Hi, our lab customers keep asking for a small bench pump with a touchscreen that empties one syringe at a set rate. It's for laboratories only, never for patients, and it only has to push, not refill. People run it with gloves on. I expect to sell about 400 a year, and parts plus labour should stay near 450 euros each.

The usual syringe is a 20 ml one, 22.5 mm outside and 20.1 mm bore, but it should take any barrel from 8 to 36 mm outside, with the plunger drawn out up to 110 mm. With the 20 ml syringe we need 5 µl/min to 30 ml/min, in steps no coarser than 0.1 µl. With that syringe it has to work against 2.5 bar for hours and 5 bar for short moments. If the power fails, the liquid mustn't push the plunger back. Syringes are laid in from above and swapped many times a day, so getting up to a new plunger has to be a quick move by hand, and nothing on the pump should take more than 20 N in loading or unloading.

Benches are crowded. Without the syringe it may take 220 mm of width and 190 mm of depth, and there is often a shelf 200 mm above the bench, so no part of it may rise higher than that, even while a syringe is being changed. One person carries it around, so 2.5 kg at most. It runs from the 12 V, 1 A adapters that the labs already have, with the 5.5 x 2.1 mm plug. It will get dripped on, and it gets wiped down with 70% ethanol.

**Design reasoning**

**What the syringe asks of the pump**

1. **Thrust.** A 20.1 mm bore has 317 mm². At 5 bar that is 159 N, and at 2.5 bar 79 N. I design the drive for 196 N, which leaves room for piston friction.
2. **Speed and step.** 30 ml/min is 95 mm/min of plunger travel. A step of 0.1 µl is 0.32 µm.

**Fitting the stroke into 220 mm**

3. **Motor under the deck.** End block 12, pusher 30, holder 30 and the required 110 of travel make 182 mm. A 40 mm motor and a coupling in line would bring that to about 240. So the motor hangs below the deck, and a belt rises into the holder. The blocks then span 194 mm with 122 mm of travel, on a housing 200 wide.
4. **Sloping face.** With the screen's borders and the bends, the face is 86 mm long. At 45 degrees this takes 61 mm of depth. Laid flat, the same face would take 25 mm more and use up the 190 mm.

**Pushing hard, yet sliding free**

5. **Screw and ratio.** The screw is 8 mm with 1.25 pitch, driven through 16 and 28 teeth. With 3,200 microsteps a turn, one step is 1.25 / 1.75 / 3,200 = 0.223 µm, or 0.071 µl. Without the reduction it would be 0.12 µl, too coarse. A ball screw would run more easily, but liquid pressure could drive it back, and its nut can't be lifted off. Here the thread's slope is about 0.055 against greased friction of about 0.1 or more, so it locks.
6. **Half nut.** A bronze plunger lies across the screw, threaded on its front side only. A spring of 1.37 N/mm holds it in with 11 N. Pressing its button 2.2 mm frees the screw and takes 14 N. The driving flank must be square: a 60 degree thread would push the nut off with up to 159 x tan 30 = 92 N. The other flank is at 45 degrees and leads the nut in.
7. **Short force loop.** The barrel's flange bears on the holder's left face. The screw's pull returns into the same holder through a clip and a thrust ball bearing rated at 1.8 kN. The screw is therefore in tension and can't buckle, and the thrust loads the deck only with moments. A 15 N wave washer takes out end play. The far bearing floats in the end block.
8. **One profile rail.** Two round rods would need pairs of bores in line through three blocks. A size 9 rail bolts to the deck at 20 mm pitch, and the pusher sits on its carriage with four M3 screws.
9. **Motor.** With friction of 0.2, 159 N needs 159 x 3.6 x 0.255 / 1.75 = 83 N mm, before losses in belt and bearings. The NEMA 17 motor holds 146 N mm at the driver's 0.6 A.

**Holding any barrel**

10. **A V, not inserts.** A 90 degree V takes the whole range with no loose parts to lose. The barrel's axis rises with its size, so the pusher reaches 36 mm above the deck.
11. **Sprung arm.** Between barrels of 8 and 36 mm the arm moves 34 mm. An M5 clamping screw would need over 40 turns for that. The arm sits on an 8 mm post with its spring under the deck, which leaves the V open from above. It lifts to 61 mm over the deck, clear of a 36 mm barrel's top at 53, and turns aside.
12. **Long guide.** The arm presses 28 mm off the post's axis. An acetal bush 37.5 long keeps friction to about 2 x 0.2 x 28 / 37.5 = 0.3 of the pressing force, so the post doesn't jam.

**Keeping drips out, and gloves on**

13. **Resistive screen.** It responds to pressure, so gloves don't matter. The 4.3 inch module sits behind the sheet on a foam gasket, and a polyester overlay frames its window. The holder is bedded on flange sealant, because the belt's opening lies beneath it, and the rail's screws get sealant too.
14. **Housing.** It is 1.5 mm steel, welded and powder coated. A mould for a shell this size costs tens of thousands of euros, over 50 a pump in the first year. Sheet of 2 mm would add about 0.37 kg and leave almost nothing of the 2.5 kg.

**How 400 a year are made**

- Cover, sides, ledges, base, motor bracket: laser cut, bent where needed. One thickness and bend radius for the housing, with holes clear of the bends.
- Holder, pusher, end block, arm: milled from 6061-T6 and hard anodised. Inside corners are rounded for the cutter, and fits are masked.
- Lead screw, half nut, post, knob, bush: turned. The screw's thread runs out over smaller journals.
- Overlay and gasket: steel-rule die.
- Springs: coiled with closed ends.
- Controller board: etched, populated and varnished.
- Bought: rail, motor, pulleys, belt, bearings, display, switch, socket, fuse holder, feet, fasteners.

**Order of assembly**

1. Press in nuts and standoffs, weld and coat the housing, then screw down the rail.
2. Put spring and half nut into the pusher, press the button, pass the greased screw through and bond on both radial bearings.
3. Load the holder with washer, thrust bearing, pulley and belt. Feed in the screw, clip it, add the end block.
4. Lower this group onto the deck and screw the pusher to the carriage. Tighten each block with the pusher run up to it, so that the screw follows the rail.
5. Fit the bracket. Bring in the motor at the top of its slots, pull it down with 25 N and tighten it.
6. Press in the bush, then fit post, spring, arm and knob.
7. Fit gasket, display, overlay and rear units. Close with the base, which carries the board.
8. Run in and weigh the delivered water.

**Check against the brief**

- Barrels 8 to 36 mm: met by V and arm. The arm comes to rest at about 18 mm, just under an 8 mm barrel's top at 19.7. The axis of a 36 mm barrel lies only just below the pusher's top edge, so its thumb plate bears on the lower half. Whether the plunger tilts is to be tested; if it does, the pusher must be taller.
- Plunger drawn out 110 mm: met, 120 behind a 2 mm flange.
- Steps of 0.1 µl: met as commanded, 0.071. Microsteps are uneven and friction can hold some back, so the delivered step isn't shown; it has to be measured, and the reduction raised if it is too coarse.
- 5 µl/min to 30 ml/min: to be tested. The top rate is 132 motor turns a minute.
- 5 bar briefly: to be tested with the 20 ml syringe. A thrust limit that spares the carriage leaves only about 20 N for piston friction, which isn't measured yet. If it is more, or the rail's maker wants a margin below the rating, a stronger carriage is needed. The carriage sees 159 N x (17 + 23) mm = 6.4 N m, the levers in height and sideways added, against a catalogue static rating of about 7.3. It reaches that rating near 180 N, below the drive's 196, and the motor at 0.6 A could push harder still. With a 36 mm barrel it does so near 145 N, so the controller keeps a thrust limit for each syringe: 180 N for the 20 ml one, 145 N for a 36 mm barrel. Motor current alone can't hold these limits, as the thread's friction varies; they are sure only with the force sensor described below.
- 2.5 bar for hours: wear to be tested. The thread needs grease twice a year; dry, the full thrust isn't reached.
- No push-back without power: met, the thread locks.
- Quick approach by hand: met. The nut may need up to 0.3 mm of feed to drop in.
- Hand forces under 20 N: met with no pressure in the syringe, 14 N at the button and at the lifted clamp. Missed under pressure: at 2.5 bar, friction on the nut's flank and in its bore adds about 2 x 0.2 x 79 = 32 N at the button, so the thrust has to go first. Ahead of unloading, the controller runs the screw back 5 mm with the line shut, which gives the liquid 5 x 0.317 = 1.6 ml of room. Whether that takes off the whole thrust with soft tubing is to be tested. In a power cut the line must still be opened; that miss stays open, and the buyer has to be asked about it. The luer slip takes up to 27 N, so the line has to be fitted and removed off the pump.
- 220 x 190 mm: met, 200 x 168 with the fuse cap, without the adapter's plug. That has 190 - 152 = 38 mm behind the socket's rim, to be compared with the labs' adapters. The margin is thin while the lifted arm is swung out to the right: it then reaches 18.5 past the side, 219 in all.
- 200 mm height: met, 173 with the clamp lifted.
- 2.5 kg: met, 2.1.
- 12 V, 1 A: to be tested; the socket takes the 5.5 x 2.1 mm plug. I estimate 0.3 to 0.5 A, close to the 500 mA slow fuse, which must be a larger one if 0.5 A is confirmed.
- Gloves: met by the resistive screen.
- Drips and ethanol: to be tested.
- 450 euros: not costed. Parts and labour have to be priced before release, force sensor included. Tool-free sheet and milling, a plain screw and one short rail serve it.

Other trade-offs: backlash is 0.2 mm, so the line is primed before a dose. Stall sensing works only at higher speeds; at slow rates a blocked line is limited by motor current alone. That can burst a line or a small syringe and hurt someone, as the current for 159 N at a friction of 0.2 gives 159 x 0.255 / 0.155 = 262 N at 0.1. Protection against a blocked line is therefore missed, and the pump can't be released until a force sensor at the thrust bearing stops the motor at each syringe's limit. Still to be worked out are a ring sensor that goes round the 6 mm journal at a bearable cost, its amplifier and cable, and the holder around it. The holder can grow only into the 10 mm of travel to spare, of which the run-back before unloading needs 5, and a pocket 5 mm longer would leave no wall beside the bracket's rear screw, so that screw has to move. The model below has neither the sensor nor the longer holder.

design.py (build123d, millimetres) builds the pieces and their assembly, and ends with product, the parts list, where each made piece names the folder of its shop programs. Its other words: bodies: what moves as one, the first standing still; joins: how the copies of a body hold; joints: a tree, each at 0 in the pose drawn; after: joints that move first; loose: taken away before the rest moves; stops: copies that meet at the end of a range; couples: gears, screws, belts and cables; followers: pushed along until they touch; springs: their two ends; cables: drawn only; order: each copy with the way it comes from, and how far; show: about six seconds of the product at work; comes_out: pulls right out; pushed: stays until it is moved on; in_place: wound, tied or threaded where it sits; yearly: how many are made in a year; spec: the ratings, loads, sizes and flows of such a product; turn: leaves its place by turning; aside: pushed off its place meanwhile; fills: oil, gas, sand, potting or vacuum in a vessel, not drawn; tolerances: datums, sizes and fits that matter, by piece. Part 1 of 2:

FILE: design.py
"""Single-syringe infusion pump: a belt-driven lead screw moves a pusher along a profile rail."""
import math

from build123d import *

# Places are measured from the deck's top face, under the lead screw's axis, midway between the sides.

# Housing
WIDTH, HEIGHT, LIP = 200, 75, 14
FRONT, REAR = -128, 22
SHEET, BEND_R = 1.5, 1.5
SEAM_R = 1.2  # the welded corners are ground round
DECK_FRONT = FRONT + HEIGHT - LIP  # the face slopes at 45 degrees
INSIDE = WIDTH - 2 * SHEET
FOOT_D, FOOT_H = 12, 8
FOOT_HOLE, FOOT_SINK, FOOT_SEAT, FOOT_WASHER = 3.3, 6.8, 2.2, 8.4  # a screw through each foot holds the base
BASE_HOLE = 4.5  # room for the welded ledges to stray
FOOT_X, FOOT_PITCH = 90, 116
MIDDLE = (FRONT + REAR) / 2
FEET = [(x, MIDDLE + y) for x in (-FOOT_X, FOOT_X) for y in (-FOOT_PITCH / 2, FOOT_PITCH / 2)]
DECK_Z = FOOT_H + HEIGHT
LEDGE_L, LEDGE_W, LEDGE_H = 125, 16, 12
TAB_L, LEDGE_GAP = 16, 4.5  # a tab at each foot leaves a straight way to the blocks' screws
BASE_L, BASE_W, BASE_R = INSIDE - 1, REAR - FRONT - 2 * SHEET - 1, 3
CLINCH_HOLE, M3_CLEAR, M4_CLEAR = 4.2, 3.4, 4.5
BREAK = 0.4  # broken edges of the milled blocks

# Face; heights are measured up the slope from its middle
SLOPE_L = (HEIGHT - LIP) * math.sqrt(2)
OVERLAY_L, OVERLAY_W, OVERLAY_T, OVERLAY_R = 182, 71, 0.3, 0.5
VIEW_L, VIEW_W, VIEW_UP = 97, 56, 2.5
PANEL_L, PANEL_W, PANEL_H, TOUCH_T = 105.5, 67, 5.5, 1.5  # the glass lies behind the sheet
WINDOW_L, WINDOW_W, WINDOW_CORNER = VIEW_L + 1, VIEW_W + 1, 1
GASKET_L, GASKET_W, GASKET_T = 109, 70, 1.5  # squeezed by a third on the glass's dead border
DISPLAY_HOLES = [(x, y) for x in (-59, 59) for y in (-29, 29)]
STANDOFF, PCB_T = 8, 1.6

# Rear wall: x of each unit, all at one height
REAR_Z, FUSE_X = -43, -70
SOCKET_X, SWITCH_X = -42, -12
NECK_HOLE, NECK_FLATS, SWITCH_CUT = 12.4, 11.4, (19.2, 13)  # M12 necks with flats, and room for the powder

# Rocker switch: a sprung plunger in the rocker's stem tips a contact blade over the middle terminal
ROCKER_Z, ROCKER_R, ROCKER_UNDER, ROCKER_TILT = 1, 8.3, 2, 10
STEM_D, STEM_L, STEM_BORE, NOSE_D = 4, 8, 2.6, 2.5
CLICK_WIRE, CLICK_FREE, CLICK_FITTED, CLICK_TRAVEL, CLICK_RATE = 0.35, 7, 4.8, 0.9, 1.65  # the plunger's spring
TERMINAL_T, TERMINAL_W, TERMINAL_X, CHAMBER_W, CHAMBER_Z = 0.8, 4.8, 7, 5.2, -11.5
BLADE_L, BLADE_T, BLADE_NECK, BLADE_PLAY, BLADE_TILT, FULCRUM_Z = 16, 0.5, 3, 0.3, 15, -9.5
NOSE_OVER = TERMINAL_T / 2 + BLADE_T + NOSE_D / 2  # the nose's centre over the fulcrum, square to the blade
NOSE_REACH = ((ROCKER_Z - FULCRUM_Z) * math.cos(math.radians(BLADE_TILT)) - NOSE_OVER) / math.cos(math.radians(ROCKER_TILT + BLADE_TILT))

# Miniature profile rail, size 9
RAIL_X, RAIL_Y, RAIL_L, RAIL_W, RAIL_H = -7, -36, 155, 9, 6.5
RAIL_HOLES = [(RAIL_X + 20 * (i - 3.5), RAIL_Y) for i in range(8)]
CARRIAGE_L, CARRIAGE_W, CARRIAGE_TOP, CARRIAGE_STEEL = 28.9, 20, 10, 18.9
CARRIAGE_HOLES = [(x, y) for x in (-5, 5) for y in (-7.5, 7.5)]

# Blocks on the deck
BLOCK_FRONT, BLOCK_REAR, BLOCK_END, BLOCK_L, HUMP_R = -63, 19, 97, 30, 15
HOLDER_X, HOLDER_H = BLOCK_END - BLOCK_L / 2, 33
V_Y, V_APEX, V_R = -27, 10, 3  # the V takes barrels of 6 to 41 on both flanks
SLOT_W, SLOT_FLOOR, POST_Y = 14, 17, -55
HOLDER_SCREWS = [(-11, -58), (11, -58)]
BRACKET_SCREWS = [(-8, -19), (9, -19), (-8, 13.5)]  # these also carry the motor
TAP_DEPTH = 9.5
NOTCH_L, NOTCH_W, NOTCH_H = 8, 10, 7  # over the rail's end
POCKET_X, POCKET_L, POCKET_W, POCKET_H, POCKET_R = 3, 20, 23, 21, 3.5  # for thrust bearing and pulley
FLANGE_X = HOLDER_X - BLOCK_L / 2  # the holder's left face
END_L, END_H, END_R = 12, 20, 8
END_X = END_L - BLOCK_END  # its inner face
DIP_FRONT, DIP_REAR, DIP_FLOOR, DIP_R = -45, -9, 12, 3.5
LUG_L, LUG_Y = 6.5, 11
END_SCREWS = [(-END_L / 2, y) for y in (-54, 13.5)]
PUSHER_X, PUSHER_FRONT, PUSHER_REAR, PUSHER_H, PUSHER_GAP = -17.5, -48, 8.5, 36, 1.2
STEP_Y = RAIL_Y + CARRIAGE_W / 2  # this shoulder squares the pusher on the carriage's datum side
HEAD_HOLE, HEAD_SINK = 6, 3.5

# Lead screw 8 x 1.25 in two sealed 686 bearings; a ball thrust bearing takes its pull
SCREW_Z, SCREW_D, PITCH = 9, 8, 1.25
# Pointed buttress thread: the square flank drives and doesn't push the half nut off, the 45 degree flank leads the nut in
GAP_W, GAP_DEPTH, LEAD_IN = 0.6, 0.8, 0.5
ROOT_D = SCREW_D - 2 * GAP_DEPTH
BEARING_BORE, BEARING_D, BEARING_W, RING_D = 6, 13, 5, 8.2
BEARING_SUNK, WALL_HOLE, END_SEAT, GLUE_GAP = 0.5, 7, 6.5, 0.02
WAVE_D, WAVE_BORE, WAVE_T, WAVE_H = 12.6, 10, 0.2, 0.8  # keeps the thrust bearing shut, so the screw has no end play
HOLDER_SEAT = BEARING_SUNK + BEARING_W + WAVE_H
THRUST_D, THRUST_H, RACE_T = 12, 4.5, 1.4  # F6-12M
THRUST_X = HOLDER_X + POCKET_X - POCKET_L / 2  # the pocket's left wall
SCREW_CLIP_D, CLIP_T, GROOVE_W = 5, 0.7, 0.8  # DIN 6799
TOOTHED_L, HUB_L, MOTOR_HUB_L = 9, 5, 6  # of the pulleys
PULLEY_L = TOOTHED_L + HUB_L
PULLEY_X = THRUST_X + THRUST_H + CLIP_T  # the pulley lies against the clip, its hub outward
SCREW_X = END_X - BEARING_SUNK  # the left shoulder
SCREW_L = FLANGE_X + BEARING_SUNK - SCREW_X  # between the shoulders
JOURNAL_D, JOURNAL_L = BEARING_BORE - GLUE_GAP, 4.8
GROOVE_Z, SCREW_END = PULLEY_X - SCREW_X, PULLEY_X + PULLEY_L - SCREW_X
FLAT = 0.5  # for the set screw

# Half nut and release button, measured from the screw's axis toward the rear
NUT_D, NUT_PLAY, NUT_FRONT, RELEASE = 12, 0.05, -11, 2.2
BUTTON_D, BUTTON_END, BUTTON_CHAMFER = 14, 12.7, 0.8
PASS_D, NUT_SLOT, SLOT_FROM, SLOT_TO = 10, 9.5, 2, 2.5  # the screw's clear way through pusher and nut
NUT_BORE, THREAD_PLAY = 7.4, 0.05  # a cradle wider than the screw, which may lie 0.3 high or low in it
NUT_DEPTH, NUT_AXIS = GAP_DEPTH + THREAD_PLAY, (NUT_BORE - ROOT_D) / 2 - THREAD_PLAY
BACKLASH = 2 * (GAP_W + LEAD_IN) - PITCH - GAP_DEPTH + THREAD_PLAY
NUT_BORE_END, SEAT_D, NUT_SEAT, PUSHER_SEAT = -14.5, 8.5, -8, -23
NUT_SPRING = dict(wire=0.8, outer=8, active_coils=7, free_length=23, fitted_length=NUT_SEAT - PUSHER_SEAT)

# Syringe, 20 ml
BARREL_D, BARREL_BORE, BARREL_L, FLANGE_T, SYRINGE_ROLL = 22.5, 20.1, 86, 2, 30
SYRINGE_Z = V_APEX + BARREL_D / 2 * math.sqrt(2)
TIP_Y, TIP_D, TIP_L, BARREL_FLOOR, PLUNGER_L = -7, 3.96, 10, 1.5, 102
STROKE = FLANGE_X + BARREL_L - BARREL_FLOOR - PLUNGER_L - PUSHER_X - BLOCK_L / 2  # until the piston bottoms

# Clamp
ARM_W, ARM_H, ARM_REACH = 13, 14, 36.5
ARM_TAIL = 7
ARM_Z = SYRINGE_Z + BARREL_D / 2
KNOB_D, KNOB_H, KNOB_WAIST, KNOB_RIM = 12.5, 14.5, 7.6, 2.5
POST_D, POST_PLAY = 8, 0.05
STUD_D, STUD_L, STUD_THREAD, KNOB_TAP = 5, 20, 16, 7.5  # the post screws into the arm, and the knob locks it
ARM_HOLE, ARM_PLAIN, DRIVER_W, DRIVER_DEPTH = 5.2, 5, 1.5, 1.2
LIFT, DROP = 24, ARM_Z - SLOT_FLOOR  # from the 20 ml barrel: up for one of 41 mm, down to the slot's floor
BUSH_D, BUSH_PRESS, BUSH_BORE, BUSH_UP, BUSH_DOWN = 11, 0.05, 8.1, 15, 19.5  # a long guide, in which the post doesn't cock
BUSH_FLANGE_D, BUSH_FLANGE, BUSH_SEAT, BUSH_HOLE, POST_HOLE = 15, 1.5, 15.5, 12, 8.5
CLIP_D, POST_TAIL, SPRING_SEAT_T = 6, 3.5, 1.6
CLAMP_SPRING = dict(wire=0.9, outer=14, active_coils=13, free_length=88, fitted_length=BUSH_DOWN + LIFT)
SPRING_TOP = -SHEET - BUSH_FLANGE
SPRING_Z = SPRING_TOP - BUSH_DOWN - LIFT
CLIP_Z = SPRING_Z - SPRING_SEAT_T  # its upper face
POST_L = ARM_Z - CLIP_Z + POST_TAIL

# Belt drive: GT2, 6 wide, from a NEMA 17 motor
BELT_PITCH, BELT_W, BELT_TEETH, SCREW_TEETH, MOTOR_TEETH, CENTRES = 2, 6, 79, 28, 16, 56.87
BELT_X = PULLEY_X + TOOTHED_L / 2
MOTOR_X, MOTOR_Y, MOTOR_L = 65, -4, 40
MOTOR_Z = SCREW_Z - math.sqrt(CENTRES**2 - MOTOR_Y**2)
MOTOR_HOLES = [(x, y) for x in (-15.5, 15.5) for y in (-15.5, 15.5)]  # NEMA 17
BRACKET_T, BRACKET_W, BRACKET_BELOW, PILOT_SLOT = 2.5, 44, 22, 22.4
SLACK, TAKE_UP = 4.5, 1  # the motor rises so far that the belt passes its pulley's flange
BELT_WINDOW_L, BELT_WINDOW_W, WINDOW_R = 13, 23, 2
SCREW_PITCH_R, MOTOR_PITCH_R = (n * BELT_PITCH / math.tau for n in (SCREW_TEETH, MOTOR_TEETH))
BELT_TAPER = math.asin((SCREW_PITCH_R - MOTOR_PITCH_R) / CENTRES)
BELT_RUN = CENTRES * math.cos(BELT_TAPER)
BELT_WAY = math.degrees(math.atan2(MOTOR_Z - SCREW_Z, MOTOR_Y))
SET_SCREWS = (-45, -135)  # the first bears on the flat
SCREW_TURN = 180 - SET_SCREWS[0]
NUT_PHASE = (SCREW_X - PUSHER_X - PITCH * SCREW_TURN / 360 + BACKLASH / 2) % PITCH  # square flank faces square flank

# Controller board; pin 1 of each connector
BOARD_X, BOARD_Y, BOARD_L, BOARD_W, BOARD_R = -35, -45, 76, 54, 2
BOARD_HOLES = [(x, y) for x in (-34, 34) for y in (-23, 23)]
POWER_PLUG, MOTOR_PLUG, DISPLAY_PLUG = (-24, 21), (12.25, 21), (-26, -20)
XH_PITCH, PH_PITCH = 2.5, 2  # the display has the smaller plug, so that no two can be swapped

UP = (Align.CENTER, Align.CENTER, Align.MIN)
DOWN = (Align.CENTER, Align.CENTER, Align.MAX)
FACE = Plane(origin=(0, (FRONT + DECK_FRONT) / 2, (LIP - HEIGHT) / 2), x_dir=(1, 0, 0), z_dir=(0, -1, 1))
BACK = Plane(origin=(0, REAR, REAR_Z), x_dir=(1, 0, 0), z_dir=(0, 1, 0))
ALONG_Y = Plane(origin=(0, 0, SCREW_Z), x_dir=(1, 0, 0), z_dir=(0, 1, 0))


def rounded(*corners):
    """A polygon of (x, y) or (x, y, radius) corners."""
    with BuildSketch() as outline:
        Polygon(*[c[:2] for c in corners], align=None)
        for x, y, radius in (c for c in corners if len(c) == 3):
            fillet(outline.vertices().sort_by_distance((x, y, 0))[0], radius)
    return outline.sketch.face() if outline.sketch.face().normal_at().Z > 0 else -outline.sketch.face()


def turned(*corners):
    """A solid of revolution about z, from (radius, z) corners."""
    with BuildPart() as part:
        with BuildSketch(Plane.XZ):
            Polygon(*corners, align=None)
        revolve(axis=Axis.Z)
    return part.part


def ring(outer, inner, length):
    return turned((inner / 2, 0), (outer / 2, 0), (outer / 2, length), (inner / 2, length))


# ---------------------------------------------------------------- housing
def housing_outline(inset=0):
    radius, mitre = BEND_R + SHEET - inset, inset * math.tan(math.radians(22.5))
    return rounded((REAR - inset, -HEIGHT), (REAR - inset, -inset, radius), (DECK_FRONT + mitre, -inset, radius),
                   (FRONT + inset, LIP - HEIGHT - mitre, radius), (FRONT + inset, -HEIGHT))


def deck_holes():
    with BuildSketch() as holes:
        with Locations(*RAIL_HOLES):
            Circle(CLINCH_HOLE / 2)
        with Locations(*[(END_X + x, y) for x, y in END_SCREWS], *[(HOLDER_X + x, y) for x, y in HOLDER_SCREWS + BRACKET_SCREWS]):
            Circle(M4_CLEAR / 2)
        with Locations((HOLDER_X, POST_Y)):
            Circle(BUSH_HOLE / 2)
        with Locations((HOLDER_X + POCKET_X, 0)):
            RectangleRounded(POCKET_L, POCKET_W, POCKET_R)
    return holes.sketch


def face_holes():
    with BuildSketch() as holes:
        with Locations((0, VIEW_UP)):
            RectangleRounded(WINDOW_L, WINDOW_W, WINDOW_CORNER)
        with Locations(*DISPLAY_HOLES):
            Circle(CLINCH_HOLE / 2)
    return holes.sketch


def rear_holes():
    with BuildSketch() as holes:
        with Locations((FUSE_X, 0), (SOCKET_X, 0)):
            Circle(NECK_HOLE / 2)
        Rectangle(WIDTH, NECK_FLATS, mode=Mode.INTERSECT)
        with Locations((SWITCH_X, 0)):
            Rectangle(*SWITCH_CUT)
    return holes.sketch


def make_cover():
    with BuildPart() as cover:
        with BuildSketch(Plane.YZ):
            add(housing_outline())
            add(housing_outline(SHEET), mode=Mode.SUBTRACT)
        extrude(amount=INSIDE / 2, both=True)
        for plane, holes in ((Plane.XY, deck_holes()), (FACE, face_holes()), (BACK, rear_holes())):
            with BuildSketch(plane):
                add(holes)
            extrude(amount=-SHEET, mode=Mode.SUBTRACT)
    return cover.part


def make_right_side():
    with BuildPart() as side:
        extrude(housing_outline(), SHEET)
        fillet(side.faces().sort_by(Axis.Z)[-1].edges(), SEAM_R)
    return side.part


def make_left_side():
    return make_right_side().mirror(Plane.YZ)


def make_ledge():
    with BuildPart() as ledge:
        with BuildSketch(Plane.XZ):
            add(rounded((0, 0, BEND_R + SHEET), (LEDGE_W, 0), (LEDGE_W, SHEET), (SHEET, SHEET, BEND_R), (SHEET, LEDGE_H), (0, LEDGE_H)))
        extrude(amount=LEDGE_L / 2, both=True)
        with Locations(*[(INSIDE / 2 - FOOT_X, y) for y in (-FOOT_PITCH / 2, FOOT_PITCH / 2)]):
            Hole(CLINCH_HOLE / 2)
        Box(2 * LEDGE_W, LEDGE_L - 2 * TAB_L, LEDGE_GAP, align=UP, mode=Mode.SUBTRACT)
    return ledge.part


def make_base():
    with BuildPart() as base:
        with BuildSketch():
            with Locations((0, MIDDLE)):
                RectangleRounded(BASE_L, BASE_W, BASE_R)
        extrude(amount=SHEET)
        with Locations(*FEET):
            Hole(BASE_HOLE / 2)
        with Locations(*[(BOARD_X + x, BOARD_Y + y) for x, y in BOARD_HOLES]):
            Hole(CLINCH_HOLE / 2)
    return base.part


def make_overlay():
    with BuildPart() as overlay:
        with BuildSketch():
            RectangleRounded(OVERLAY_L, OVERLAY_W, OVERLAY_R)
            with Locations((0, VIEW_UP)):
                RectangleRounded(VIEW_L, VIEW_W, OVERLAY_R, mode=Mode.SUBTRACT)
        extrude(amount=OVERLAY_T)
    return overlay.part


def make_gasket():
    with BuildPart() as gasket:
        with BuildSketch():
            RectangleRounded(GASKET_L, GASKET_W, WINDOW_CORNER)
            with Locations((0, VIEW_UP)):
                RectangleRounded(WINDOW_L, WINDOW_W, WINDOW_CORNER, mode=Mode.SUBTRACT)
        extrude(amount=GASKET_T)
    return gasket.part


def bracket_slots():
    with BuildSketch() as slots:
        with Locations((0, (SLACK - TAKE_UP) / 2)):
            SlotCenterToCenter(SLACK + TAKE_UP, PILOT_SLOT, rotation=90)
            with Locations(*MOTOR_HOLES):
                SlotCenterToCenter(SLACK + TAKE_UP, M3_CLEAR, rotation=90)
    return slots.sketch


def bracket_holes(screws=BRACKET_SCREWS):
    with BuildSketch() as holes:
        with Locations((BELT_X - MOTOR_X, -MOTOR_Y)):
            RectangleRounded(BELT_WINDOW_L, BELT_WINDOW_W, WINDOW_R)
        with Locations(*[(HOLDER_X + x - MOTOR_X, y - MOTOR_Y) for x, y in screws]):
            Circle(M4_CLEAR / 2)
    return holes.sketch


def make_motor_bracket():
    t, reach, axis = BRACKET_T, BLOCK_END - MOTOR_X, MOTOR_Z + SHEET
    with BuildPart() as bracket:
        with BuildSketch(Plane.XZ):
            add(rounded((0, 0, 2 * t), (reach, 0), (reach, -t), (t, -t, t), (t, axis - BRACKET_BELOW), (0, axis - BRACKET_BELOW)))
        extrude(amount=BRACKET_W / 2, both=True)
        for plane, holes in ((Plane.XY, bracket_holes()), (Plane(origin=(t, 0, axis), x_dir=(0, 1, 0), z_dir=(1, 0, 0)), bracket_slots())):
            with BuildSketch(plane):
                add(holes)
            extrude(amount=-t, mode=Mode.SUBTRACT)
    return bracket.part


# ---------------------------------------------------------------- blocks
def holder_outline(root=V_R):
    half = HOLDER_H - V_APEX
    return rounded((BLOCK_FRONT, 0), (BLOCK_REAR, 0), (BLOCK_REAR, HOLDER_H, HUMP_R), (V_Y + half, HOLDER_H),
                   (V_Y, V_APEX, root), (V_Y - half, HOLDER_H), (BLOCK_FRONT, HOLDER_H))


def make_holder():
    left = Plane(origin=(-BLOCK_L / 2, 0, SCREW_Z), z_dir=(-1, 0, 0))
    with BuildPart() as holder:
        with BuildSketch(Plane.YZ):
            add(holder_outline())
        extrude(amount=BLOCK_L / 2, both=True)
        chamfer([edge for face in holder.faces().filter_by(Axis.X) for edge in face.edges()], BREAK)
        with Locations((0, BLOCK_FRONT, SLOT_FLOOR)):  # slot for the clamp arm
            Box(SLOT_W, 2 * (V_Y - BLOCK_FRONT), HOLDER_H, align=UP, mode=Mode.SUBTRACT)
        with Locations(Location((0, POST_Y, 0), (180, 0, 0))):  # seat of the guide bush
            CounterBoreHole(POST_HOLE / 2, BUSH_D / 2, BUSH_SEAT)
        with Locations(left):  # bearing seat
            CounterBoreHole(WALL_HOLE / 2, BEARING_D / 2, HOLDER_SEAT, BLOCK_L / 2)
        with BuildSketch():
            with Locations((POCKET_X, 0)):
                RectangleRounded(POCKET_L, POCKET_W, POCKET_R)
        extrude(amount=POCKET_H, mode=Mode.SUBTRACT)
        with BuildSketch():
            with Locations((-BLOCK_L / 2, RAIL_Y)):
                RectangleRounded(2 * NOTCH_L, NOTCH_W, POCKET_R)
        extrude(amount=NOTCH_H, mode=Mode.SUBTRACT)
        with Locations(*HOLDER_SCREWS, *BRACKET_SCREWS):
            Cylinder(2, TAP_DEPTH, align=UP, mode=Mode.SUBTRACT)
    return holder.part


def end_block_outline():
    return rounded((BLOCK_FRONT, 0), (BLOCK_REAR, 0), (BLOCK_REAR, END_H, END_R), (DIP_REAR, END_H, DIP_R), (DIP_REAR, DIP_FLOOR, DIP_R),
                   (DIP_FRONT, DIP_FLOOR, DIP_R), (DIP_FRONT, END_H, DIP_R), (BLOCK_FRONT, END_H))


def make_end_block():
    with BuildPart() as block:
        with BuildSketch(Plane.YZ.offset(-END_L)):
            add(end_block_outline())
        extrude(amount=END_L + LUG_L)
        with Locations((0, LUG_Y, 0)):  # leaves the lug at the rear
            Box(LUG_L, WIDTH, END_H, align=(Align.MIN, Align.MAX, Align.MIN), mode=Mode.SUBTRACT)
        chamfer(block.faces().sort_by(Axis.X)[0].edges(), BREAK)
        with Locations(Plane.YZ * Pos(0, SCREW_Z)):  # the bearing floats here
            Hole(BEARING_D / 2, END_SEAT)
        with Locations(*END_SCREWS):
            Cylinder(2, TAP_DEPTH, align=UP, mode=Mode.SUBTRACT)
    return block.part


def pusher_outline():
    return rounded((PUSHER_FRONT, PUSHER_GAP), (PUSHER_REAR, PUSHER_GAP), (PUSHER_REAR, PUSHER_H, HUMP_R), (PUSHER_FRONT, PUSHER_H))


def make_pusher():
    with BuildPart() as pusher:
        with BuildSketch(Plane.YZ):
            add(pusher_outline())
        extrude(amount=BLOCK_L / 2, both=True)
        chamfer([edge for face in pusher.faces().filter_by(Axis.X) for edge in face.edges()], BREAK)
        with Locations((0, STEP_Y, 0)):  # seat for the carriage
            Box(WIDTH, WIDTH, CARRIAGE_TOP, align=(Align.CENTER, Align.MAX, Align.MIN), mode=Mode.SUBTRACT)
        with Locations(*[(x, RAIL_Y + y, PUSHER_H) for x, y in CARRIAGE_HOLES]):
            CounterBoreHole(M3_CLEAR / 2, HEAD_HOLE / 2, HEAD_SINK)
        with Locations(Plane.YZ * Pos(0, SCREW_Z)):
            Hole(PASS_D / 2)
        with Locations(ALONG_Y.offset(PUSHER_REAR)):  # for the half nut and its spring
            CounterBoreHole(SEAT_D / 2, NUT_D / 2, PUSHER_REAR - NUT_BORE_END, PUSHER_REAR - PUSHER_SEAT)
    return pusher.part


def arm_outline():
    with BuildSketch() as outline:
        with Locations((0, ARM_REACH - ARM_W / 2)):
            Circle(ARM_W / 2)
            Rectangle(ARM_W, ARM_TAIL + ARM_REACH - ARM_W / 2, align=(Align.CENTER, Align.MAX))
    return outline.sketch.face()


def make_clamp_arm():
    with BuildPart() as arm:
        extrude(arm_outline(), ARM_H)
        chamfer([edge for face in arm.faces().filter_by(Axis.Z) for edge in face.edges()], BREAK)
        Hole(STUD_D / 2)
        Cylinder(ARM_HOLE / 2, ARM_PLAIN, align=UP, mode=Mode.SUBTRACT)
    return arm.part


# ---------------------------------------------------------------- turned pieces
def thread_groove(crest, depth):
    """One turn of the groove, with its square flank at z = 0; depth is negative in a screw."""
    way, over = math.copysign(1, depth), 0.05
    mouth = crest - way * over
    with BuildPart() as groove:
        with BuildLine() as turn:
            Helix(PITCH, PITCH, SCREW_D / 2)
        with BuildSketch(Plane.XZ):
            Polygon((crest + depth, 0), (mouth, 0), (mouth, -way * (GAP_W + LEAD_IN + over)), (crest + way * LEAD_IN, -way * GAP_W), (crest + depth, -way * GAP_W), align=None)
        sweep(path=turn.line, is_frenet=True)
    return groove.part


def make_lead_screw():
    journal, crest, neck, c = JOURNAL_D / 2, SCREW_D / 2, SCREW_CLIP_D / 2, 0.3
    groove = thread_groove(crest, -GAP_DEPTH)
    with BuildPart() as screw:
        add(turned((0, -JOURNAL_L), (journal - c, -JOURNAL_L), (journal, c - JOURNAL_L), (journal, 0), (crest - c, 0), (crest, c),
                   (crest, SCREW_L - c), (crest - c, SCREW_L), (journal, SCREW_L), (journal, GROOVE_Z - GROOVE_W), (neck, GROOVE_Z - GROOVE_W),
                   (neck, GROOVE_Z), (journal, GROOVE_Z), (journal, SCREW_END - c), (journal - c, SCREW_END), (0, SCREW_END)))
        with Locations((BEARING_BORE - FLAT, 0, SCREW_END)):
            Box(BEARING_BORE, BEARING_BORE, HUB_L, align=DOWN, mode=Mode.SUBTRACT)
        with Locations(*[(0, 0, i * PITCH) for i in range(-2, math.ceil(SCREW_L / PITCH))]):
            add(groove, mode=Mode.SUBTRACT)
    return screw.part


def nut_slot():
    with BuildSketch() as slot:
        with Locations((0, (SLOT_FROM + SLOT_TO) / 2)):
            SlotCenterToCenter(SLOT_TO - SLOT_FROM, NUT_SLOT, rotation=90)
    return slot.sketch.face()


def make_half_nut():
    r, head, c = (NUT_D - NUT_PLAY) / 2, BUTTON_D / 2, BUTTON_CHAMFER
    groove = thread_groove(NUT_BORE / 2, NUT_DEPTH)
    with BuildPart() as nut:
        add(turned((0, NUT_FRONT), (r - 0.5, NUT_FRONT), (r, NUT_FRONT + 0.5), (r, PUSHER_REAR + RELEASE), (head, PUSHER_REAR + RELEASE),
                   (head, BUTTON_END - c), (head - c, BUTTON_END), (0, BUTTON_END)))
        with Locations((0, 0, NUT_SEAT)):
            Cylinder(SEAT_D / 2, NUT_SEAT - NUT_FRONT, align=DOWN, mode=Mode.SUBTRACT)
        with BuildSketch(Plane.YZ):  # the slot clears the thread away on the button's side
            with Locations((0, NUT_AXIS)):
                Circle(NUT_BORE / 2)
            add(nut_slot())
        extrude(amount=NUT_D, both=True, mode=Mode.SUBTRACT)
        with Locations(*[Plane(origin=(NUT_PHASE + i * PITCH, 0, NUT_AXIS), x_dir=(0, 0, 1), z_dir=(1, 0, 0)) for i in range(-6, 6)]):
            add(groove, mode=Mode.SUBTRACT)
    return nut.part


def make_clamp_post():
    r, stud, groove = (POST_D - POST_PLAY) / 2, STUD_D / 2, POST_TAIL - POST_L - CLIP_T
    with BuildPart() as post:
        add(turned((0, -POST_L), (r - 0.4, -POST_L), (r, 0.4 - POST_L), (r, groove), (CLIP_D / 2, groove), (CLIP_D / 2, groove + GROOVE_W), (r, groove + GROOVE_W),
                   (r, -0.3), (r - 0.3, 0), (stud, 0), (stud, STUD_L - 0.5), (stud - 0.5, STUD_L), (0, STUD_L)))
        with Locations((0, 0, -POST_L)):  # slot for the screwdriver
            Box(POST_D, DRIVER_W, DRIVER_DEPTH, align=UP, mode=Mode.SUBTRACT)
    return post.part


def make_knob():
    r = KNOB_D / 2
    with BuildPart() as knob:
        with BuildSketch(Plane.XZ):
            with BuildLine():
                Polyline((r, KNOB_RIM), (r, BREAK), (r - BREAK, 0), (0, 0), (0, KNOB_H), (r - BREAK, KNOB_H), (r, KNOB_H - BREAK), (r, KNOB_H - KNOB_RIM))
                ThreePointArc((r, KNOB_H - KNOB_RIM), (KNOB_WAIST / 2, KNOB_H / 2), (r, KNOB_RIM))
            make_face()
        revolve(axis=Axis.Z)
        Cylinder(STUD_D / 2, KNOB_TAP, align=UP, mode=Mode.SUBTRACT)
    return knob.part


def make_guide_bush():
    bore, r, flange, top, end = BUSH_BORE / 2, (BUSH_D + BUSH_PRESS) / 2, BUSH_FLANGE_D / 2, SHEET + BUSH_UP, -BUSH_FLANGE - BUSH_DOWN
    return turned((bore, end), (r - 0.4, end), (r, end + 0.4), (r, -BUSH_FLANGE), (flange, -BUSH_FLANGE), (flange, 0), (r, 0), (r, top - 0.4), (r - 0.4, top), (bore, top))


def make_nut_spring():
    return ring(NUT_SPRING["outer"], NUT_SPRING["outer"] - 2 * NUT_SPRING["wire"], NUT_SPRING["fitted_length"])


def make_clamp_spring():
    return ring(CLAMP_SPRING["outer"], CLAMP_SPRING["outer"] - 2 * CLAMP_SPRING["wire"], CLAMP_SPRING["fitted_length"])


def make_board():
    with BuildPart() as board:
        with BuildSketch():
            RectangleRounded(BOARD_L, BOARD_W, BOARD_R)
        extrude(amount=PCB_T)
        with Locations(*BOARD_HOLES):
            Hole(1.6)
    return board.part


# ---------------------------------------------------------------- bought parts
def rail_section(play):
    w, waist, h = RAIL_W / 2 + play, 3.7 + play, RAIL_H + play
    half = [(w, -play), (w, 2.9), (waist, 3.8), (waist, 4.4), (w, 5.2), (w, h - 0.3), (w - 0.3, h)]
    return rounded(*half, *[(-y, z) for y, z in reversed(half)])


def make_rail():
    with BuildPart() as rail:
        with BuildSketch(Plane.YZ):
            add(rail_section(0))
        extrude(amount=RAIL_L / 2, both=True)
        with Locations(*[(x - RAIL_X, 0, RAIL_H) for x, y in RAIL_HOLES]):
            CounterBoreHole(1.75, HEAD_HOLE / 2, HEAD_SINK)
    return rail.part


def carriage_slices(start, end, inset):
    with BuildPart() as part:
        with BuildSketch(Plane.YZ.offset(start)):
            with Locations((0, CARRIAGE_TOP - inset)):
                Rectangle(CARRIAGE_W - 2 * inset, 8 - inset, align=(Align.CENTER, Align.MAX))
            add(rail_section(0.15), mode=Mode.SUBTRACT)
        extrude(amount=end - start)
        mirror(about=Plane.YZ)
    return part.part


def make_carriage():
    with BuildPart() as carriage:
        add(carriage_slices(0, CARRIAGE_STEEL / 2, 0))
        with Locations(*[(x, y, CARRIAGE_TOP) for x, y in CARRIAGE_HOLES]):
            Hole(1.5, 3)
    return carriage.part


def make_carriage_caps():
    return carriage_slices(CARRIAGE_STEEL / 2, CARRIAGE_L / 2 - 1.5, 0.2)


def make_carriage_wipers():
    with BuildPart() as wiper:
        add(carriage_slices(CARRIAGE_L / 2 - 1.5, CARRIAGE_L / 2, 0.4))
        with Locations(*[Rot(0, 0, turn) * Location((CARRIAGE_L / 2, y, 8), (0, 90, 0)) for turn in (0, 180) for y in (-5, 5)]):  # cross-head screws, drawn as one with the wiper
            Cylinder(1.3, 0.4, align=DOWN, mode=Mode.SUBTRACT)
            Cylinder(1.1, 0.4, align=DOWN)
            Box(1.4, 0.3, 0.6, mode=Mode.SUBTRACT)
            Box(0.3, 1.4, 0.6, mode=Mode.SUBTRACT)
        with Locations(*[Rot(0, 0, turn) * Location((CARRIAGE_L / 2, 0, 8.2), (0, 90, 0)) for turn in (0, 180)]):  # oil holes
            Hole(0.5, 1.5)
    return wiper.part


def make_wave_washer():
    def rim(radius):
        rise, turns = (WAVE_H - WAVE_T) / 2, [math.radians(10 * i) for i in range(36)]
        return Edge.make_spline([(radius * math.cos(a), radius * math.sin(a), rise + rise * math.cos(3 * a)) for a in turns], periodic=True)

    with BuildPart() as washer:
        extrude(Face.make_surface_from_curves(rim(WAVE_BORE / 2), rim(WAVE_D / 2)), amount=WAVE_T, dir=(0, 0, 1))
    return washer.part


def make_thrust_housing_ring():
    bore, r, top = BEARING_BORE / 2 + 0.1, THRUST_D / 2, THRUST_H - RACE_T  # the ball cage is drawn as one with it
    return turned((bore, 0), (r, 0), (r, RACE_T), (r - 0.5, RACE_T), (r - 0.5, top), (bore, top))


def make_thrust_shaft_ring():
    return Pos(0, 0, THRUST_H - RACE_T) * ring(THRUST_D - 0.2, BEARING_BORE, RACE_T)


def make_motor():
    with BuildPart() as motor:
        Box(42.3, 42.3, MOTOR_L, align=DOWN)
        chamfer(motor.edges().filter_by(Axis.Z), 4.5)
        with Locations(*MOTOR_HOLES):
            Hole(1.5, 4.5)
        Cylinder(11, 2, align=UP)
        with Locations((0, 0, 2)):
            Hole(2.6, 9)
        with Locations((-21, 0, 5 - MOTOR_L)):  # socket for the leads
            Box(8, 16, 7)
    return motor.part


def make_motor_shaft():
    with BuildPart() as shaft:
        add(turned((0, -6.8), (2.5, -6.8), (2.5, 23.7), (2.2, 24), (0, 24)))
        with Locations(Rot(0, 0, SET_SCREWS[0]) * Pos(5 - FLAT, 0, 9)):
            Box(5, 5, 15, align=UP, mode=Mode.SUBTRACT)
    return shaft.part


def make_pulley(teeth, bore, hub, hub_l, first_groove):
    tip, length = teeth * BELT_PITCH / math.tau - 0.254, hub_l + TOOTHED_L
    flange = tip + 1.7
    with BuildPart() as pulley:
        add(turned((bore / 2, 0), (hub / 2, 0), (hub / 2, hub_l), (flange, hub_l), (flange, hub_l + 1), (tip, hub_l + 1),
                   (tip, length - 1), (flange, length - 1), (flange, length), (bore / 2, length)))
        with BuildSketch(Plane.XY.offset(hub_l + 1)):
            with PolarLocations(tip - 0.1, teeth, first_groove):
                Circle(0.68)
        extrude(amount=TOOTHED_L - 2, mode=Mode.SUBTRACT)
        with Locations(*[Pos(0, 0, hub_l / 2) * Rot(0, 0, turn) * Rot(0, 90, 0) for turn in SET_SCREWS]):
            Cylinder(1.5, hub, align=UP, mode=Mode.SUBTRACT)
    return pulley.part


def make_screw_pulley():
    return make_pulley(SCREW_TEETH, BEARING_BORE, 16, HUB_L, 90 - BELT_WAY + math.degrees(BELT_TAPER))


def make_motor_pulley():
    return make_pulley(MOTOR_TEETH, 5, 13, MOTOR_HUB_L, BELT_WAY + 90 + math.degrees(BELT_RUN / MOTOR_PITCH_R - BELT_TAPER))


def make_belt():
    def loop(out):  # the belt's line, so far outside its cords
        big, small, way = SCREW_PITCH_R + out, MOTOR_PITCH_R + out, Vector(math.sin(BELT_TAPER), math.cos(BELT_TAPER))
        a, b = way * big, way * small + (CENTRES, 0)
        return Wire([Edge.make_line(a, b), Edge.make_three_point_arc(b, (CENTRES + small, 0), (b.X, -b.Y)),
                     Edge.make_line((b.X, -b.Y), (a.X, -a.Y)), Edge.make_three_point_arc((a.X, -a.Y), (-big, 0), a)])

    cords = loop(0)
    with BuildPart() as belt:
        with BuildSketch():
            add(Face(loop(0.376), [loop(-0.254)]))
            with Locations(*[cords @ (k / BELT_TEETH) + (cords % (k / BELT_TEETH)).cross(Vector(0, 0, 0.4)) for k in range(BELT_TEETH)]):
                Circle(0.555)
        extrude(amount=BELT_W / 2, both=True)
    return belt.part


def make_display():
    with BuildPart() as display:
        with Locations((0, 0, -STANDOFF)):
            Box(126, 70, PCB_T, align=DOWN)
            Box(PANEL_L, PANEL_W, PANEL_H - TOUCH_T, align=UP)
        with Locations(*DISPLAY_HOLES):
            Hole(1.6)
        with Locations((-48, 0, -STANDOFF - PCB_T)):  # serial socket
            Box(6, 12.5, 7, align=DOWN)
    return display.part


def make_screen():
    with BuildPart() as screen:
        with Locations((0, 0, PANEL_H - STANDOFF)):
            Box(PANEL_L, PANEL_W, TOUCH_T, align=DOWN)
    return screen.part


def panel_unit(flange_d, flange_h, neck_l, tags):
    with BuildPart() as unit:
        Cylinder(6, neck_l, align=DOWN)
        Box(12, 11, neck_l, align=DOWN, mode=Mode.INTERSECT)
        Cylinder(flange_d / 2, flange_h, align=UP)
        with Locations(*[(0, y, -neck_l) for y in tags]):
            Box(2.2, 0.4, 4.5, align=DOWN)
    return unit.part


def make_socket():
    with BuildPart() as socket:
        add(panel_unit(13.8, 2, 14, (-4, 0, 4)))
        with Locations((0, 0, 2)):
            Hole(3.15, 10)
        with Locations((0, 0, -8)):
            Cylinder(1, 9, align=UP)
    return socket.part


def make_fuse_holder():
    with BuildPart() as holder:
        add(panel_unit(13.4, 9, 18, (-3, 3)))
        with Locations((0, 0, 9)):  # the ribbed cap, which unscrews with the fuse, is drawn as one with the body
            add(turned((0, 0), (7.3, 0), (7.3, 7), (5.5, 9), (0, 9)))
            with PolarLocations(7.4, 30):
                Cylinder(0.45, 9, align=UP, mode=Mode.SUBTRACT)
    return holder.part


def make_panel_nut():
    with BuildPart() as nut:
        with BuildSketch():
            RegularPolygon(7, 6, major_radius=False)
            Circle(6, mode=Mode.SUBTRACT)
        extrude(amount=-4.3)
    return nut.part


def make_switch():
    long, wide = SWITCH_CUT
    stop = ROCKER_Z - ROCKER_R * math.sin(math.asin(ROCKER_UNDER / ROCKER_R) + math.radians(ROCKER_TILT))
    with BuildPart() as switch:
        Box(21, 15, 2, align=UP)
        fillet(switch.edges().filter_by(Axis.Z), 1)
        Box(long - 0.3, wide - 0.3, 12.5, align=DOWN)
        with BuildSketch(Plane.XZ):  # snap wedges
            Polygon((long / 2 - 0.2, -0.8), (long / 2 + 0.55, -2.9), (long / 2 - 0.2, -8), align=None)
            mirror(about=Plane.YZ)
        extrude(amount=2.9, both=True)
        with Locations((0, 0, stop)):  # the well's floor stops the rocker both ways
            Box(16.9, 11.3, 10, align=UP, mode=Mode.SUBTRACT)
        with Locations((0, 0, CHAMBER_Z)):
            Box(16.9, CHAMBER_W, -CHAMBER_Z, align=UP, mode=Mode.SUBTRACT)
        with Locations(Location((0, 0, ROCKER_Z), (90, 0, 0))):
            Cylinder(0.65, 12.2, mode=Mode.SUBTRACT)
        with Locations((0, 0, -12.5), (TERMINAL_X, 0, -12.5)):
            Box(TERMINAL_T, TERMINAL_W, 7.5, align=DOWN)
        with BuildSketch(Plane.XZ):  # the blade's rest, fulcrum and fixed contact; both terminals are drawn as one with the body
            for x in (-TERMINAL_X, 0, TERMINAL_X):
                top = FULCRUM_Z - abs(x) * math.tan(math.radians(BLADE_TILT))
                with Locations((x, (top + CHAMBER_Z) / 2)):
                    SlotCenterToCenter(top - CHAMBER_Z, TERMINAL_T, rotation=90)
        extrude(amount=TERMINAL_W / 2, both=True)
        with BuildSketch(Plane.XY.offset(FULCRUM_Z)):  # two horns keep the blade by its neck
            Rectangle(TERMINAL_T, TERMINAL_W)
            Rectangle(TERMINAL_T, BLADE_NECK + BLADE_PLAY, mode=Mode.SUBTRACT)
        extrude(amount=TERMINAL_T + BLADE_T)
    return switch.part


def make_rocker():
    with BuildPart() as rocker:
        with BuildSketch(Plane.XZ):
            Circle(ROCKER_R)
            Polygon((0, 1.3), (-ROCKER_R, 2.8), (-ROCKER_R, -ROCKER_UNDER), (ROCKER_R, -ROCKER_UNDER), (ROCKER_R, 2.8), align=None, mode=Mode.INTERSECT)
        extrude(amount=5.5, both=True)
        Cylinder(0.6, 12.1, rotation=(90, 0, 0))
        Cylinder(STEM_D / 2, STEM_L, align=DOWN)
        Cylinder(STEM_BORE / 2, STEM_L, align=DOWN, mode=Mode.SUBTRACT)
    return rocker.part


def make_switch_spring():
    return ring(NOSE_D, NOSE_D - 2 * CLICK_WIRE, CLICK_FITTED)


def make_switch_plunger():
    with BuildPart() as plunger:
        Sphere(NOSE_D / 2)
        Cylinder(NOSE_D / 2, NOSE_REACH - CLICK_FITTED, align=UP)
    return plunger.part


def make_contact_blade():
    with BuildPart() as blade:
        with BuildSketch(Plane.XY.offset(TERMINAL_T / 2)):
            Rectangle(BLADE_L, TERMINAL_W)
            Rectangle(TERMINAL_T + 2 * BLADE_PLAY, TERMINAL_W, mode=Mode.SUBTRACT)
            Rectangle(BLADE_L, BLADE_NECK)
        extrude(amount=BLADE_T)
    return blade.part


def make_foot_washer():
    return Pos(0, 0, -FOOT_SEAT) * ring(FOOT_WASHER, FOOT_HOLE, 1)


def make_foot():
    washer = make_foot_washer()
    with BuildPart() as foot:
        Cone(FOOT_D / 2 - 0.75, FOOT_D / 2, FOOT_H, align=DOWN)
        fillet(foot.edges().group_by(Axis.Z)[0], 1)
        with Locations(Location((0, 0, -FOOT_H), (180, 0, 0))):
            CounterBoreHole(FOOT_HOLE / 2, FOOT_SINK / 2, FOOT_H - FOOT_SEAT)
        add(washer, mode=Mode.SUBTRACT)
    return foot.part


def make_screw(d, length):
    """ISO 4762."""
    head, key = {3: (5.5, 2.5), 4: (7, 3)}[d]
    with BuildPart() as screw:
        add(turned((0, -length), (d / 2 - 0.35, -length), (d / 2, 0.35 - length), (d / 2, 0), (head / 2, 0), (head / 2, d - 0.3), (head / 2 - 0.3, d), (0, d)))
        with BuildSketch(Plane.XY.offset(d)):
            RegularPolygon(key / 2, 6, major_radius=False)
        extrude(amount=-0.55 * d, mode=Mode.SUBTRACT)
    return screw.part


def make_motor_screw():
    """ISO 4017 M3 x 6."""
    with BuildPart() as screw:
        add(turned((0, -6), (1.15, -6), (1.5, -5.65), (1.5, 0), (0, 0)))
        with BuildSketch():
            RegularPolygon(2.75, 6, major_radius=False)
        extrude(amount=2)
    return screw.part


def make_set_screw():
    with BuildPart() as screw:
        add(turned((0, -4), (1, -4), (1.5, -3.5), (1.5, 0), (0, 0)))
        with BuildSketch():
            RegularPolygon(0.75, 6, major_radius=False)
        extrude(amount=-1.2, mode=Mode.SUBTRACT)
    return screw.part


def make_clinch_nut():
    return turned((1.5, -0.9), (2.1, -0.9), (2.1, 0), (3.15, 0), (3.15, 1.5), (1.5, 1.5))


def make_clip(groove, outside, mouth):
    """DIN 6799."""
    with BuildPart() as clip:
        add(ring(outside, groove, CLIP_T))
        Box(outside, mouth, CLIP_T, align=(Align.MIN, Align.CENTER, Align.MIN), mode=Mode.SUBTRACT)
    return clip.part


def make_barrel():
    r, bore, floor = BARREL_D / 2, BARREL_BORE / 2, BARREL_L - BARREL_FLOOR
    per_ml = 1000 / (math.pi * bore**2)
    with BuildPart() as barrel:
        Cylinder(r, BARREL_L, align=UP)
        fillet(barrel.edges().group_by(Axis.Z)[-1], 1)
        with BuildSketch():
            SlotOverall(40, 27)
        extrude(amount=-FLANGE_T)
        with Locations((0, TIP_Y, BARREL_L)):  # male luer slip, ISO 80369-7
            Cone((TIP_D + 0.06 * TIP_L) / 2, TIP_D / 2, TIP_L, align=UP)
            Hole(1)
        with Locations((0, 0, floor)):
            Cylinder(bore, BARREL_L + FLANGE_T, align=DOWN, mode=Mode.SUBTRACT)
        for ml in range(1, 21):  # the scale
            with BuildSketch(Plane.XY.offset(floor - ml * per_ml)):
                with Locations((0, r)):
                    Rectangle(6 if ml % 5 else 11, 5)
                Circle(r - 0.15, mode=Mode.SUBTRACT)
            extrude(amount=0.4, mode=Mode.SUBTRACT)
    return barrel.part


def make_plunger():
    r = BARREL_BORE / 2 - 0.02
    with BuildPart() as plunger:
        Cylinder(12.5, 2, align=UP)
        for plane in (Plane.XZ, Plane.YZ):
            with BuildSketch(plane):
                Polygon((0, 2), (5.8, 2), (5.8, 16), (r - 0.3, 19), (r - 0.3, PLUNGER_L - 4), (0, PLUNGER_L - 4), align=None)
                mirror(about=Plane.YZ)
            extrude(amount=0.6, both=True)
        with Locations((0, 0, PLUNGER_L)):
            Cylinder(r, 4, align=DOWN)
    return plunger.part


# ---------------------------------------------------------------- places in the product
deck = Pos(0, 0, DECK_Z)
bottom = Pos(0, 0, FOOT_H)
face, back = deck * FACE.location, deck * BACK.location
flip = Rot(180, 0, 0)


def along_x(x, y=0, z=SCREW_Z):
    return deck * Pos(x, y, z) * Plane.YZ.location


def at(place, *point):
    return list((place * Pos(*point)).position)


def set_screws(pulley, bore, hub_l):
    return [pulley * Pos(0, 0, hub_l / 2) * Rot(0, 0, turn) * Pos(bore / 2 - sunk + 4, 0, 0) * Rot(0, 90, 0) for turn, sunk in zip(SET_SCREWS, (FLAT, 0))]


def copies(name, first, last):
    return [f"{name}-{n}" for n in range(first, last + 1)]

carriage, pusher = deck * Pos(PUSHER_X, RAIL_Y), deck * Pos(PUSHER_X, 0)
nut = pusher * ALONG_Y.location
post = deck * Pos(HOLDER_X, POST_Y)
motor, motor_pulley = along_x(MOTOR_X, MOTOR_Y, MOTOR_Z), along_x(PULLEY_X - MOTOR_HUB_L, MOTOR_Y, MOTOR_Z)
screw_pulley = along_x(PULLEY_X + PULLEY_L) * Rot(0, 180, 0)
bearings = [along_x(SCREW_X - BEARING_W), along_x(SCREW_X + SCREW_L)]
board = bottom * Pos(BOARD_X, BOARD_Y, STANDOFF)
barrel = along_x(FLANGE_X, V_Y, SYRINGE_Z) * Rot(0, 0, SYRINGE_ROLL)
fuse, socket, switch = (back * Pos(x, 0) for x in (FUSE_X, SOCKET_X, SWITCH_X))
rocker = switch * Location((0, 0, ROCKER_Z), (0, ROCKER_TILT, 0))  # off: the plunger holds the blade on its rest
blade = switch * Location((0, 0, FULCRUM_Z), (0, -BLADE_TILT, 0))

if __name__ == "__main__":
    m3x8, m3x25, m4x10 = make_screw(3, 8), make_screw(3, 25), make_screw(4, 10)
    ledge, clinch_nut, standoff, washer = make_ledge(), make_clinch_nut(), ring(CLINCH_HOLE, 3, STANDOFF), ring(7, 3.2, 0.5)
    foot, set_screw, panel_nut = make_foot(), make_set_screw(), make_panel_nut()
    assembly = Compound(children=[
        deck * make_cover(),  # Cover-1
        along_x(-INSIDE / 2, 0, 0) * Rot(0, 180, 0) * make_left_side(),  # Left side-1
        along_x(INSIDE / 2, 0, 0) * make_right_side(),  # Right side-1
        *[bottom * Pos(0, MIDDLE, SHEET) * Rot(0, 0, turn) * Pos(-INSIDE / 2, 0) * ledge for turn in (0, 180)],  # Ledge
        bottom * make_base(),  # Base-1
        *[deck * Pos(x, y, -SHEET) * flip * clinch_nut for x, y in RAIL_HOLES],  # Clinch nut
        *[bottom * Pos(x, y, 2 * SHEET) * clinch_nut for x, y in FEET],  # Clinch nut
        *[face * Pos(x, y) * flip * standoff for x, y in DISPLAY_HOLES],  # Standoff
        *[board * Pos(x, y, -STANDOFF) * standoff for x, y in BOARD_HOLES],  # Standoff
        *[bottom * Pos(x, y) * foot for x, y in FEET],  # Foot
        *[bottom * Pos(x, y) * make_foot_washer() for x, y in FEET],  # Foot washer
        face * make_overlay(),  # Overlay-1
        face * Pos(0, 0, -SHEET - GASKET_T) * make_gasket(),  # Gasket-1
        face * make_display(),  # Display-1
        face * make_screen(),  # Screen-1
        deck * Pos(RAIL_X, RAIL_Y) * make_rail(),  # Rail-1
        carriage * make_carriage(),  # Carriage-1
        carriage * make_carriage_caps(),  # Carriage caps-1
        carriage * make_carriage_wipers(),  # Carriage wipers-1
        deck * Pos(HOLDER_X, 0) * make_holder(),  # Holder-1
        deck * Pos(END_X, 0) * make_end_block(),  # End block-1
        pusher * make_pusher(),  # Pusher-1
        nut * make_half_nut(),  # Half nut-1
        nut * Pos(0, 0, PUSHER_SEAT) * make_nut_spring(),  # Nut spring-1
        along_x(SCREW_X) * Rot(0, 0, SCREW_TURN) * make_lead_screw(),  # Lead screw-1
        *[place * ring(RING_D, BEARING_BORE, BEARING_W) for place in bearings],  # Inner ring
        *[place * ring(BEARING_D, RING_D + 0.2, BEARING_W) for place in bearings],  # Outer ring
        bearings[1] * Pos(0, 0, BEARING_W) * make_wave_washer(),  # Wave washer-1
        along_x(THRUST_X) * make_thrust_housing_ring(),  # Thrust housing ring-1
        along_x(THRUST_X) * make_thrust_shaft_ring(),  # Thrust shaft ring-1
        along_x(PULLEY_X - CLIP_T) * Rot(0, 0, 90) * make_clip(SCREW_CLIP_D, 11, 4.1),  # Screw clip-1
        screw_pulley * make_screw_pulley(),  # Screw pulley-1
        motor_pulley * make_motor_pulley(),  # Motor pulley-1
        *[place * set_screw for place in set_screws(screw_pulley, BEARING_BORE, HUB_L) + set_screws(motor_pulley, 5, MOTOR_HUB_L)],  # Set screw, thread lock
        along_x(BELT_X) * Rot(0, 0, BELT_WAY) * make_belt(),  # Belt-1
        deck * Pos(MOTOR_X, MOTOR_Y, -SHEET) * make_motor_bracket(),  # Motor bracket-1
        motor * make_motor(),  # Motor-1
        motor * make_motor_shaft(),  # Motor shaft-1
        *[motor * Pos(x, y, BRACKET_T) * washer for x, y in MOTOR_HOLES],  # Washer
        post * Pos(0, 0, ARM_Z) * make_clamp_post(),  # Clamp post-1
        post * Pos(0, 0, ARM_Z) * make_clamp_arm(),  # Clamp arm-1
        post * Pos(0, 0, ARM_Z + ARM_H) * make_knob(),  # Knob-1
        post * Pos(0, 0, -SHEET) * make_guide_bush(),  # Guide bush-1
        post * Pos(0, 0, SPRING_Z) * make_clamp_spring(),  # Clamp spring-1
        post * Pos(0, 0, CLIP_Z) * ring(16, 8.4, SPRING_SEAT_T),  # Spring seat-1
        post * Pos(0, 0, CLIP_Z - CLIP_T) * make_clip(CLIP_D, 12, 5.3),  # Clip-1
        board * make_board(),  # Board-1
        fuse * make_fuse_holder(),  # Fuse holder-1
        fuse * Pos(0, 0, -SHEET) * panel_nut,  # Fuse holder nut-1
        socket * make_socket(),  # Power socket-1
        socket * Pos(0, 0, -SHEET) * panel_nut,  # Power socket nut-1
        switch * make_switch(),  # Power switch-1
        rocker * make_rocker(),  # Rocker-1
        rocker * Pos(0, 0, -CLICK_FITTED) * make_switch_spring(),  # Switch spring-1
        rocker * Pos(0, 0, -NOSE_REACH) * make_switch_plunger(),  # Switch plunger-1
        blade * make_contact_blade(),  # Contact blade-1
        *[deck * Pos(x, y, RAIL_H - HEAD_SINK) * m3x8 for x, y in RAIL_HOLES],  # Screw M3x8
        *[carriage * Pos(x, y, PUSHER_H - HEAD_SINK) * m3x25 for x, y in CARRIAGE_HOLES],  # Screw M3x25
        *[motor * Pos(x, y, BRACKET_T + 0.5) * make_motor_screw() for x, y in MOTOR_HOLES],  # Motor screw, thread lock
        *[bottom * Pos(x, y, -FOOT_SEAT) * flip * m3x8 for x, y in FEET],  # Base screw, thread lock
        *[face * Pos(x, y, -STANDOFF - PCB_T) * flip * m3x8 for x, y in DISPLAY_HOLES],  # Screw M3x8
        *[board * Pos(x, y, PCB_T) * m3x8 for x, y in BOARD_HOLES],  # Screw M3x8
        *[deck * Pos(END_X + x, y, -SHEET) * flip * m4x10 for x, y in END_SCREWS],  # Screw M4x10
        *[deck * Pos(HOLDER_X + x, y, -SHEET) * flip * m4x10 for x, y in HOLDER_SCREWS],  # Screw M4x10
        *[deck * Pos(HOLDER_X + x, y, -SHEET - BRACKET_T) * flip * m4x10 for x, y in BRACKET_SCREWS],  # Screw M4x10
        barrel * make_barrel(),  # Syringe barrel-1
        along_x(PUSHER_X + BLOCK_L / 2, V_Y, SYRINGE_Z) * make_plunger(),  # Syringe plunger-1
    ])


def thread(male, d, pitch, start, end):
    return {"male": male, "d": d, "pitch": pitch, "from": list(start), "to": list(end)}


def made(name, material, finish, **more):
    return {name: {"folder": name.lower().replace(" ", "_"), "material": material, "finish": finish, **more}}


def bought(name, material, finish, grams, **more):
    return {"bought": name, "material": material, "finish": finish, "grams": grams, **more}


def tapped_m4(places):
    return [thread(False, 4, 0.7, (x, y, 0), (x, y, TAP_DEPTH)) for x, y in places]


def hub_threads(bore, hub, hub_l):
    return [thread(False, 3, 0.5, *[at(Rot(0, 0, turn), d / 2, 0, hub_l / 2) for d in (bore, hub)]) for turn in SET_SCREWS]


def wire(colour, *points):
    return {"d": 1.4, "finish": f"{colour} plastic", "through": [["frame", point, way] for point, way in points]}


def act(name, joint, grip, place, by, *curve, source="worked"):
    return {"act": name, "joint": joint, "from": curve[0][0], "to": curve[-1][0], "grip": grip, "at": place, "hold": "Cover-1", "by": by, "curve": curve, "source": source}


def pin(plug, n, pitch=XH_PITCH):
    return at(board, plug[0] + n * pitch, plug[1], PCB_T + 7), BELOW


STEEL, ALUMINIUM, STAINLESS = "steel DC01", "aluminium 6061-T6", "stainless steel 303"
YELLOW, BLACK = "#fdb924 paint", "#15161c anodised aluminium"
GUIDE = "profile rail and carriage miniature 9, standard, 155 long, 1.86 kN"
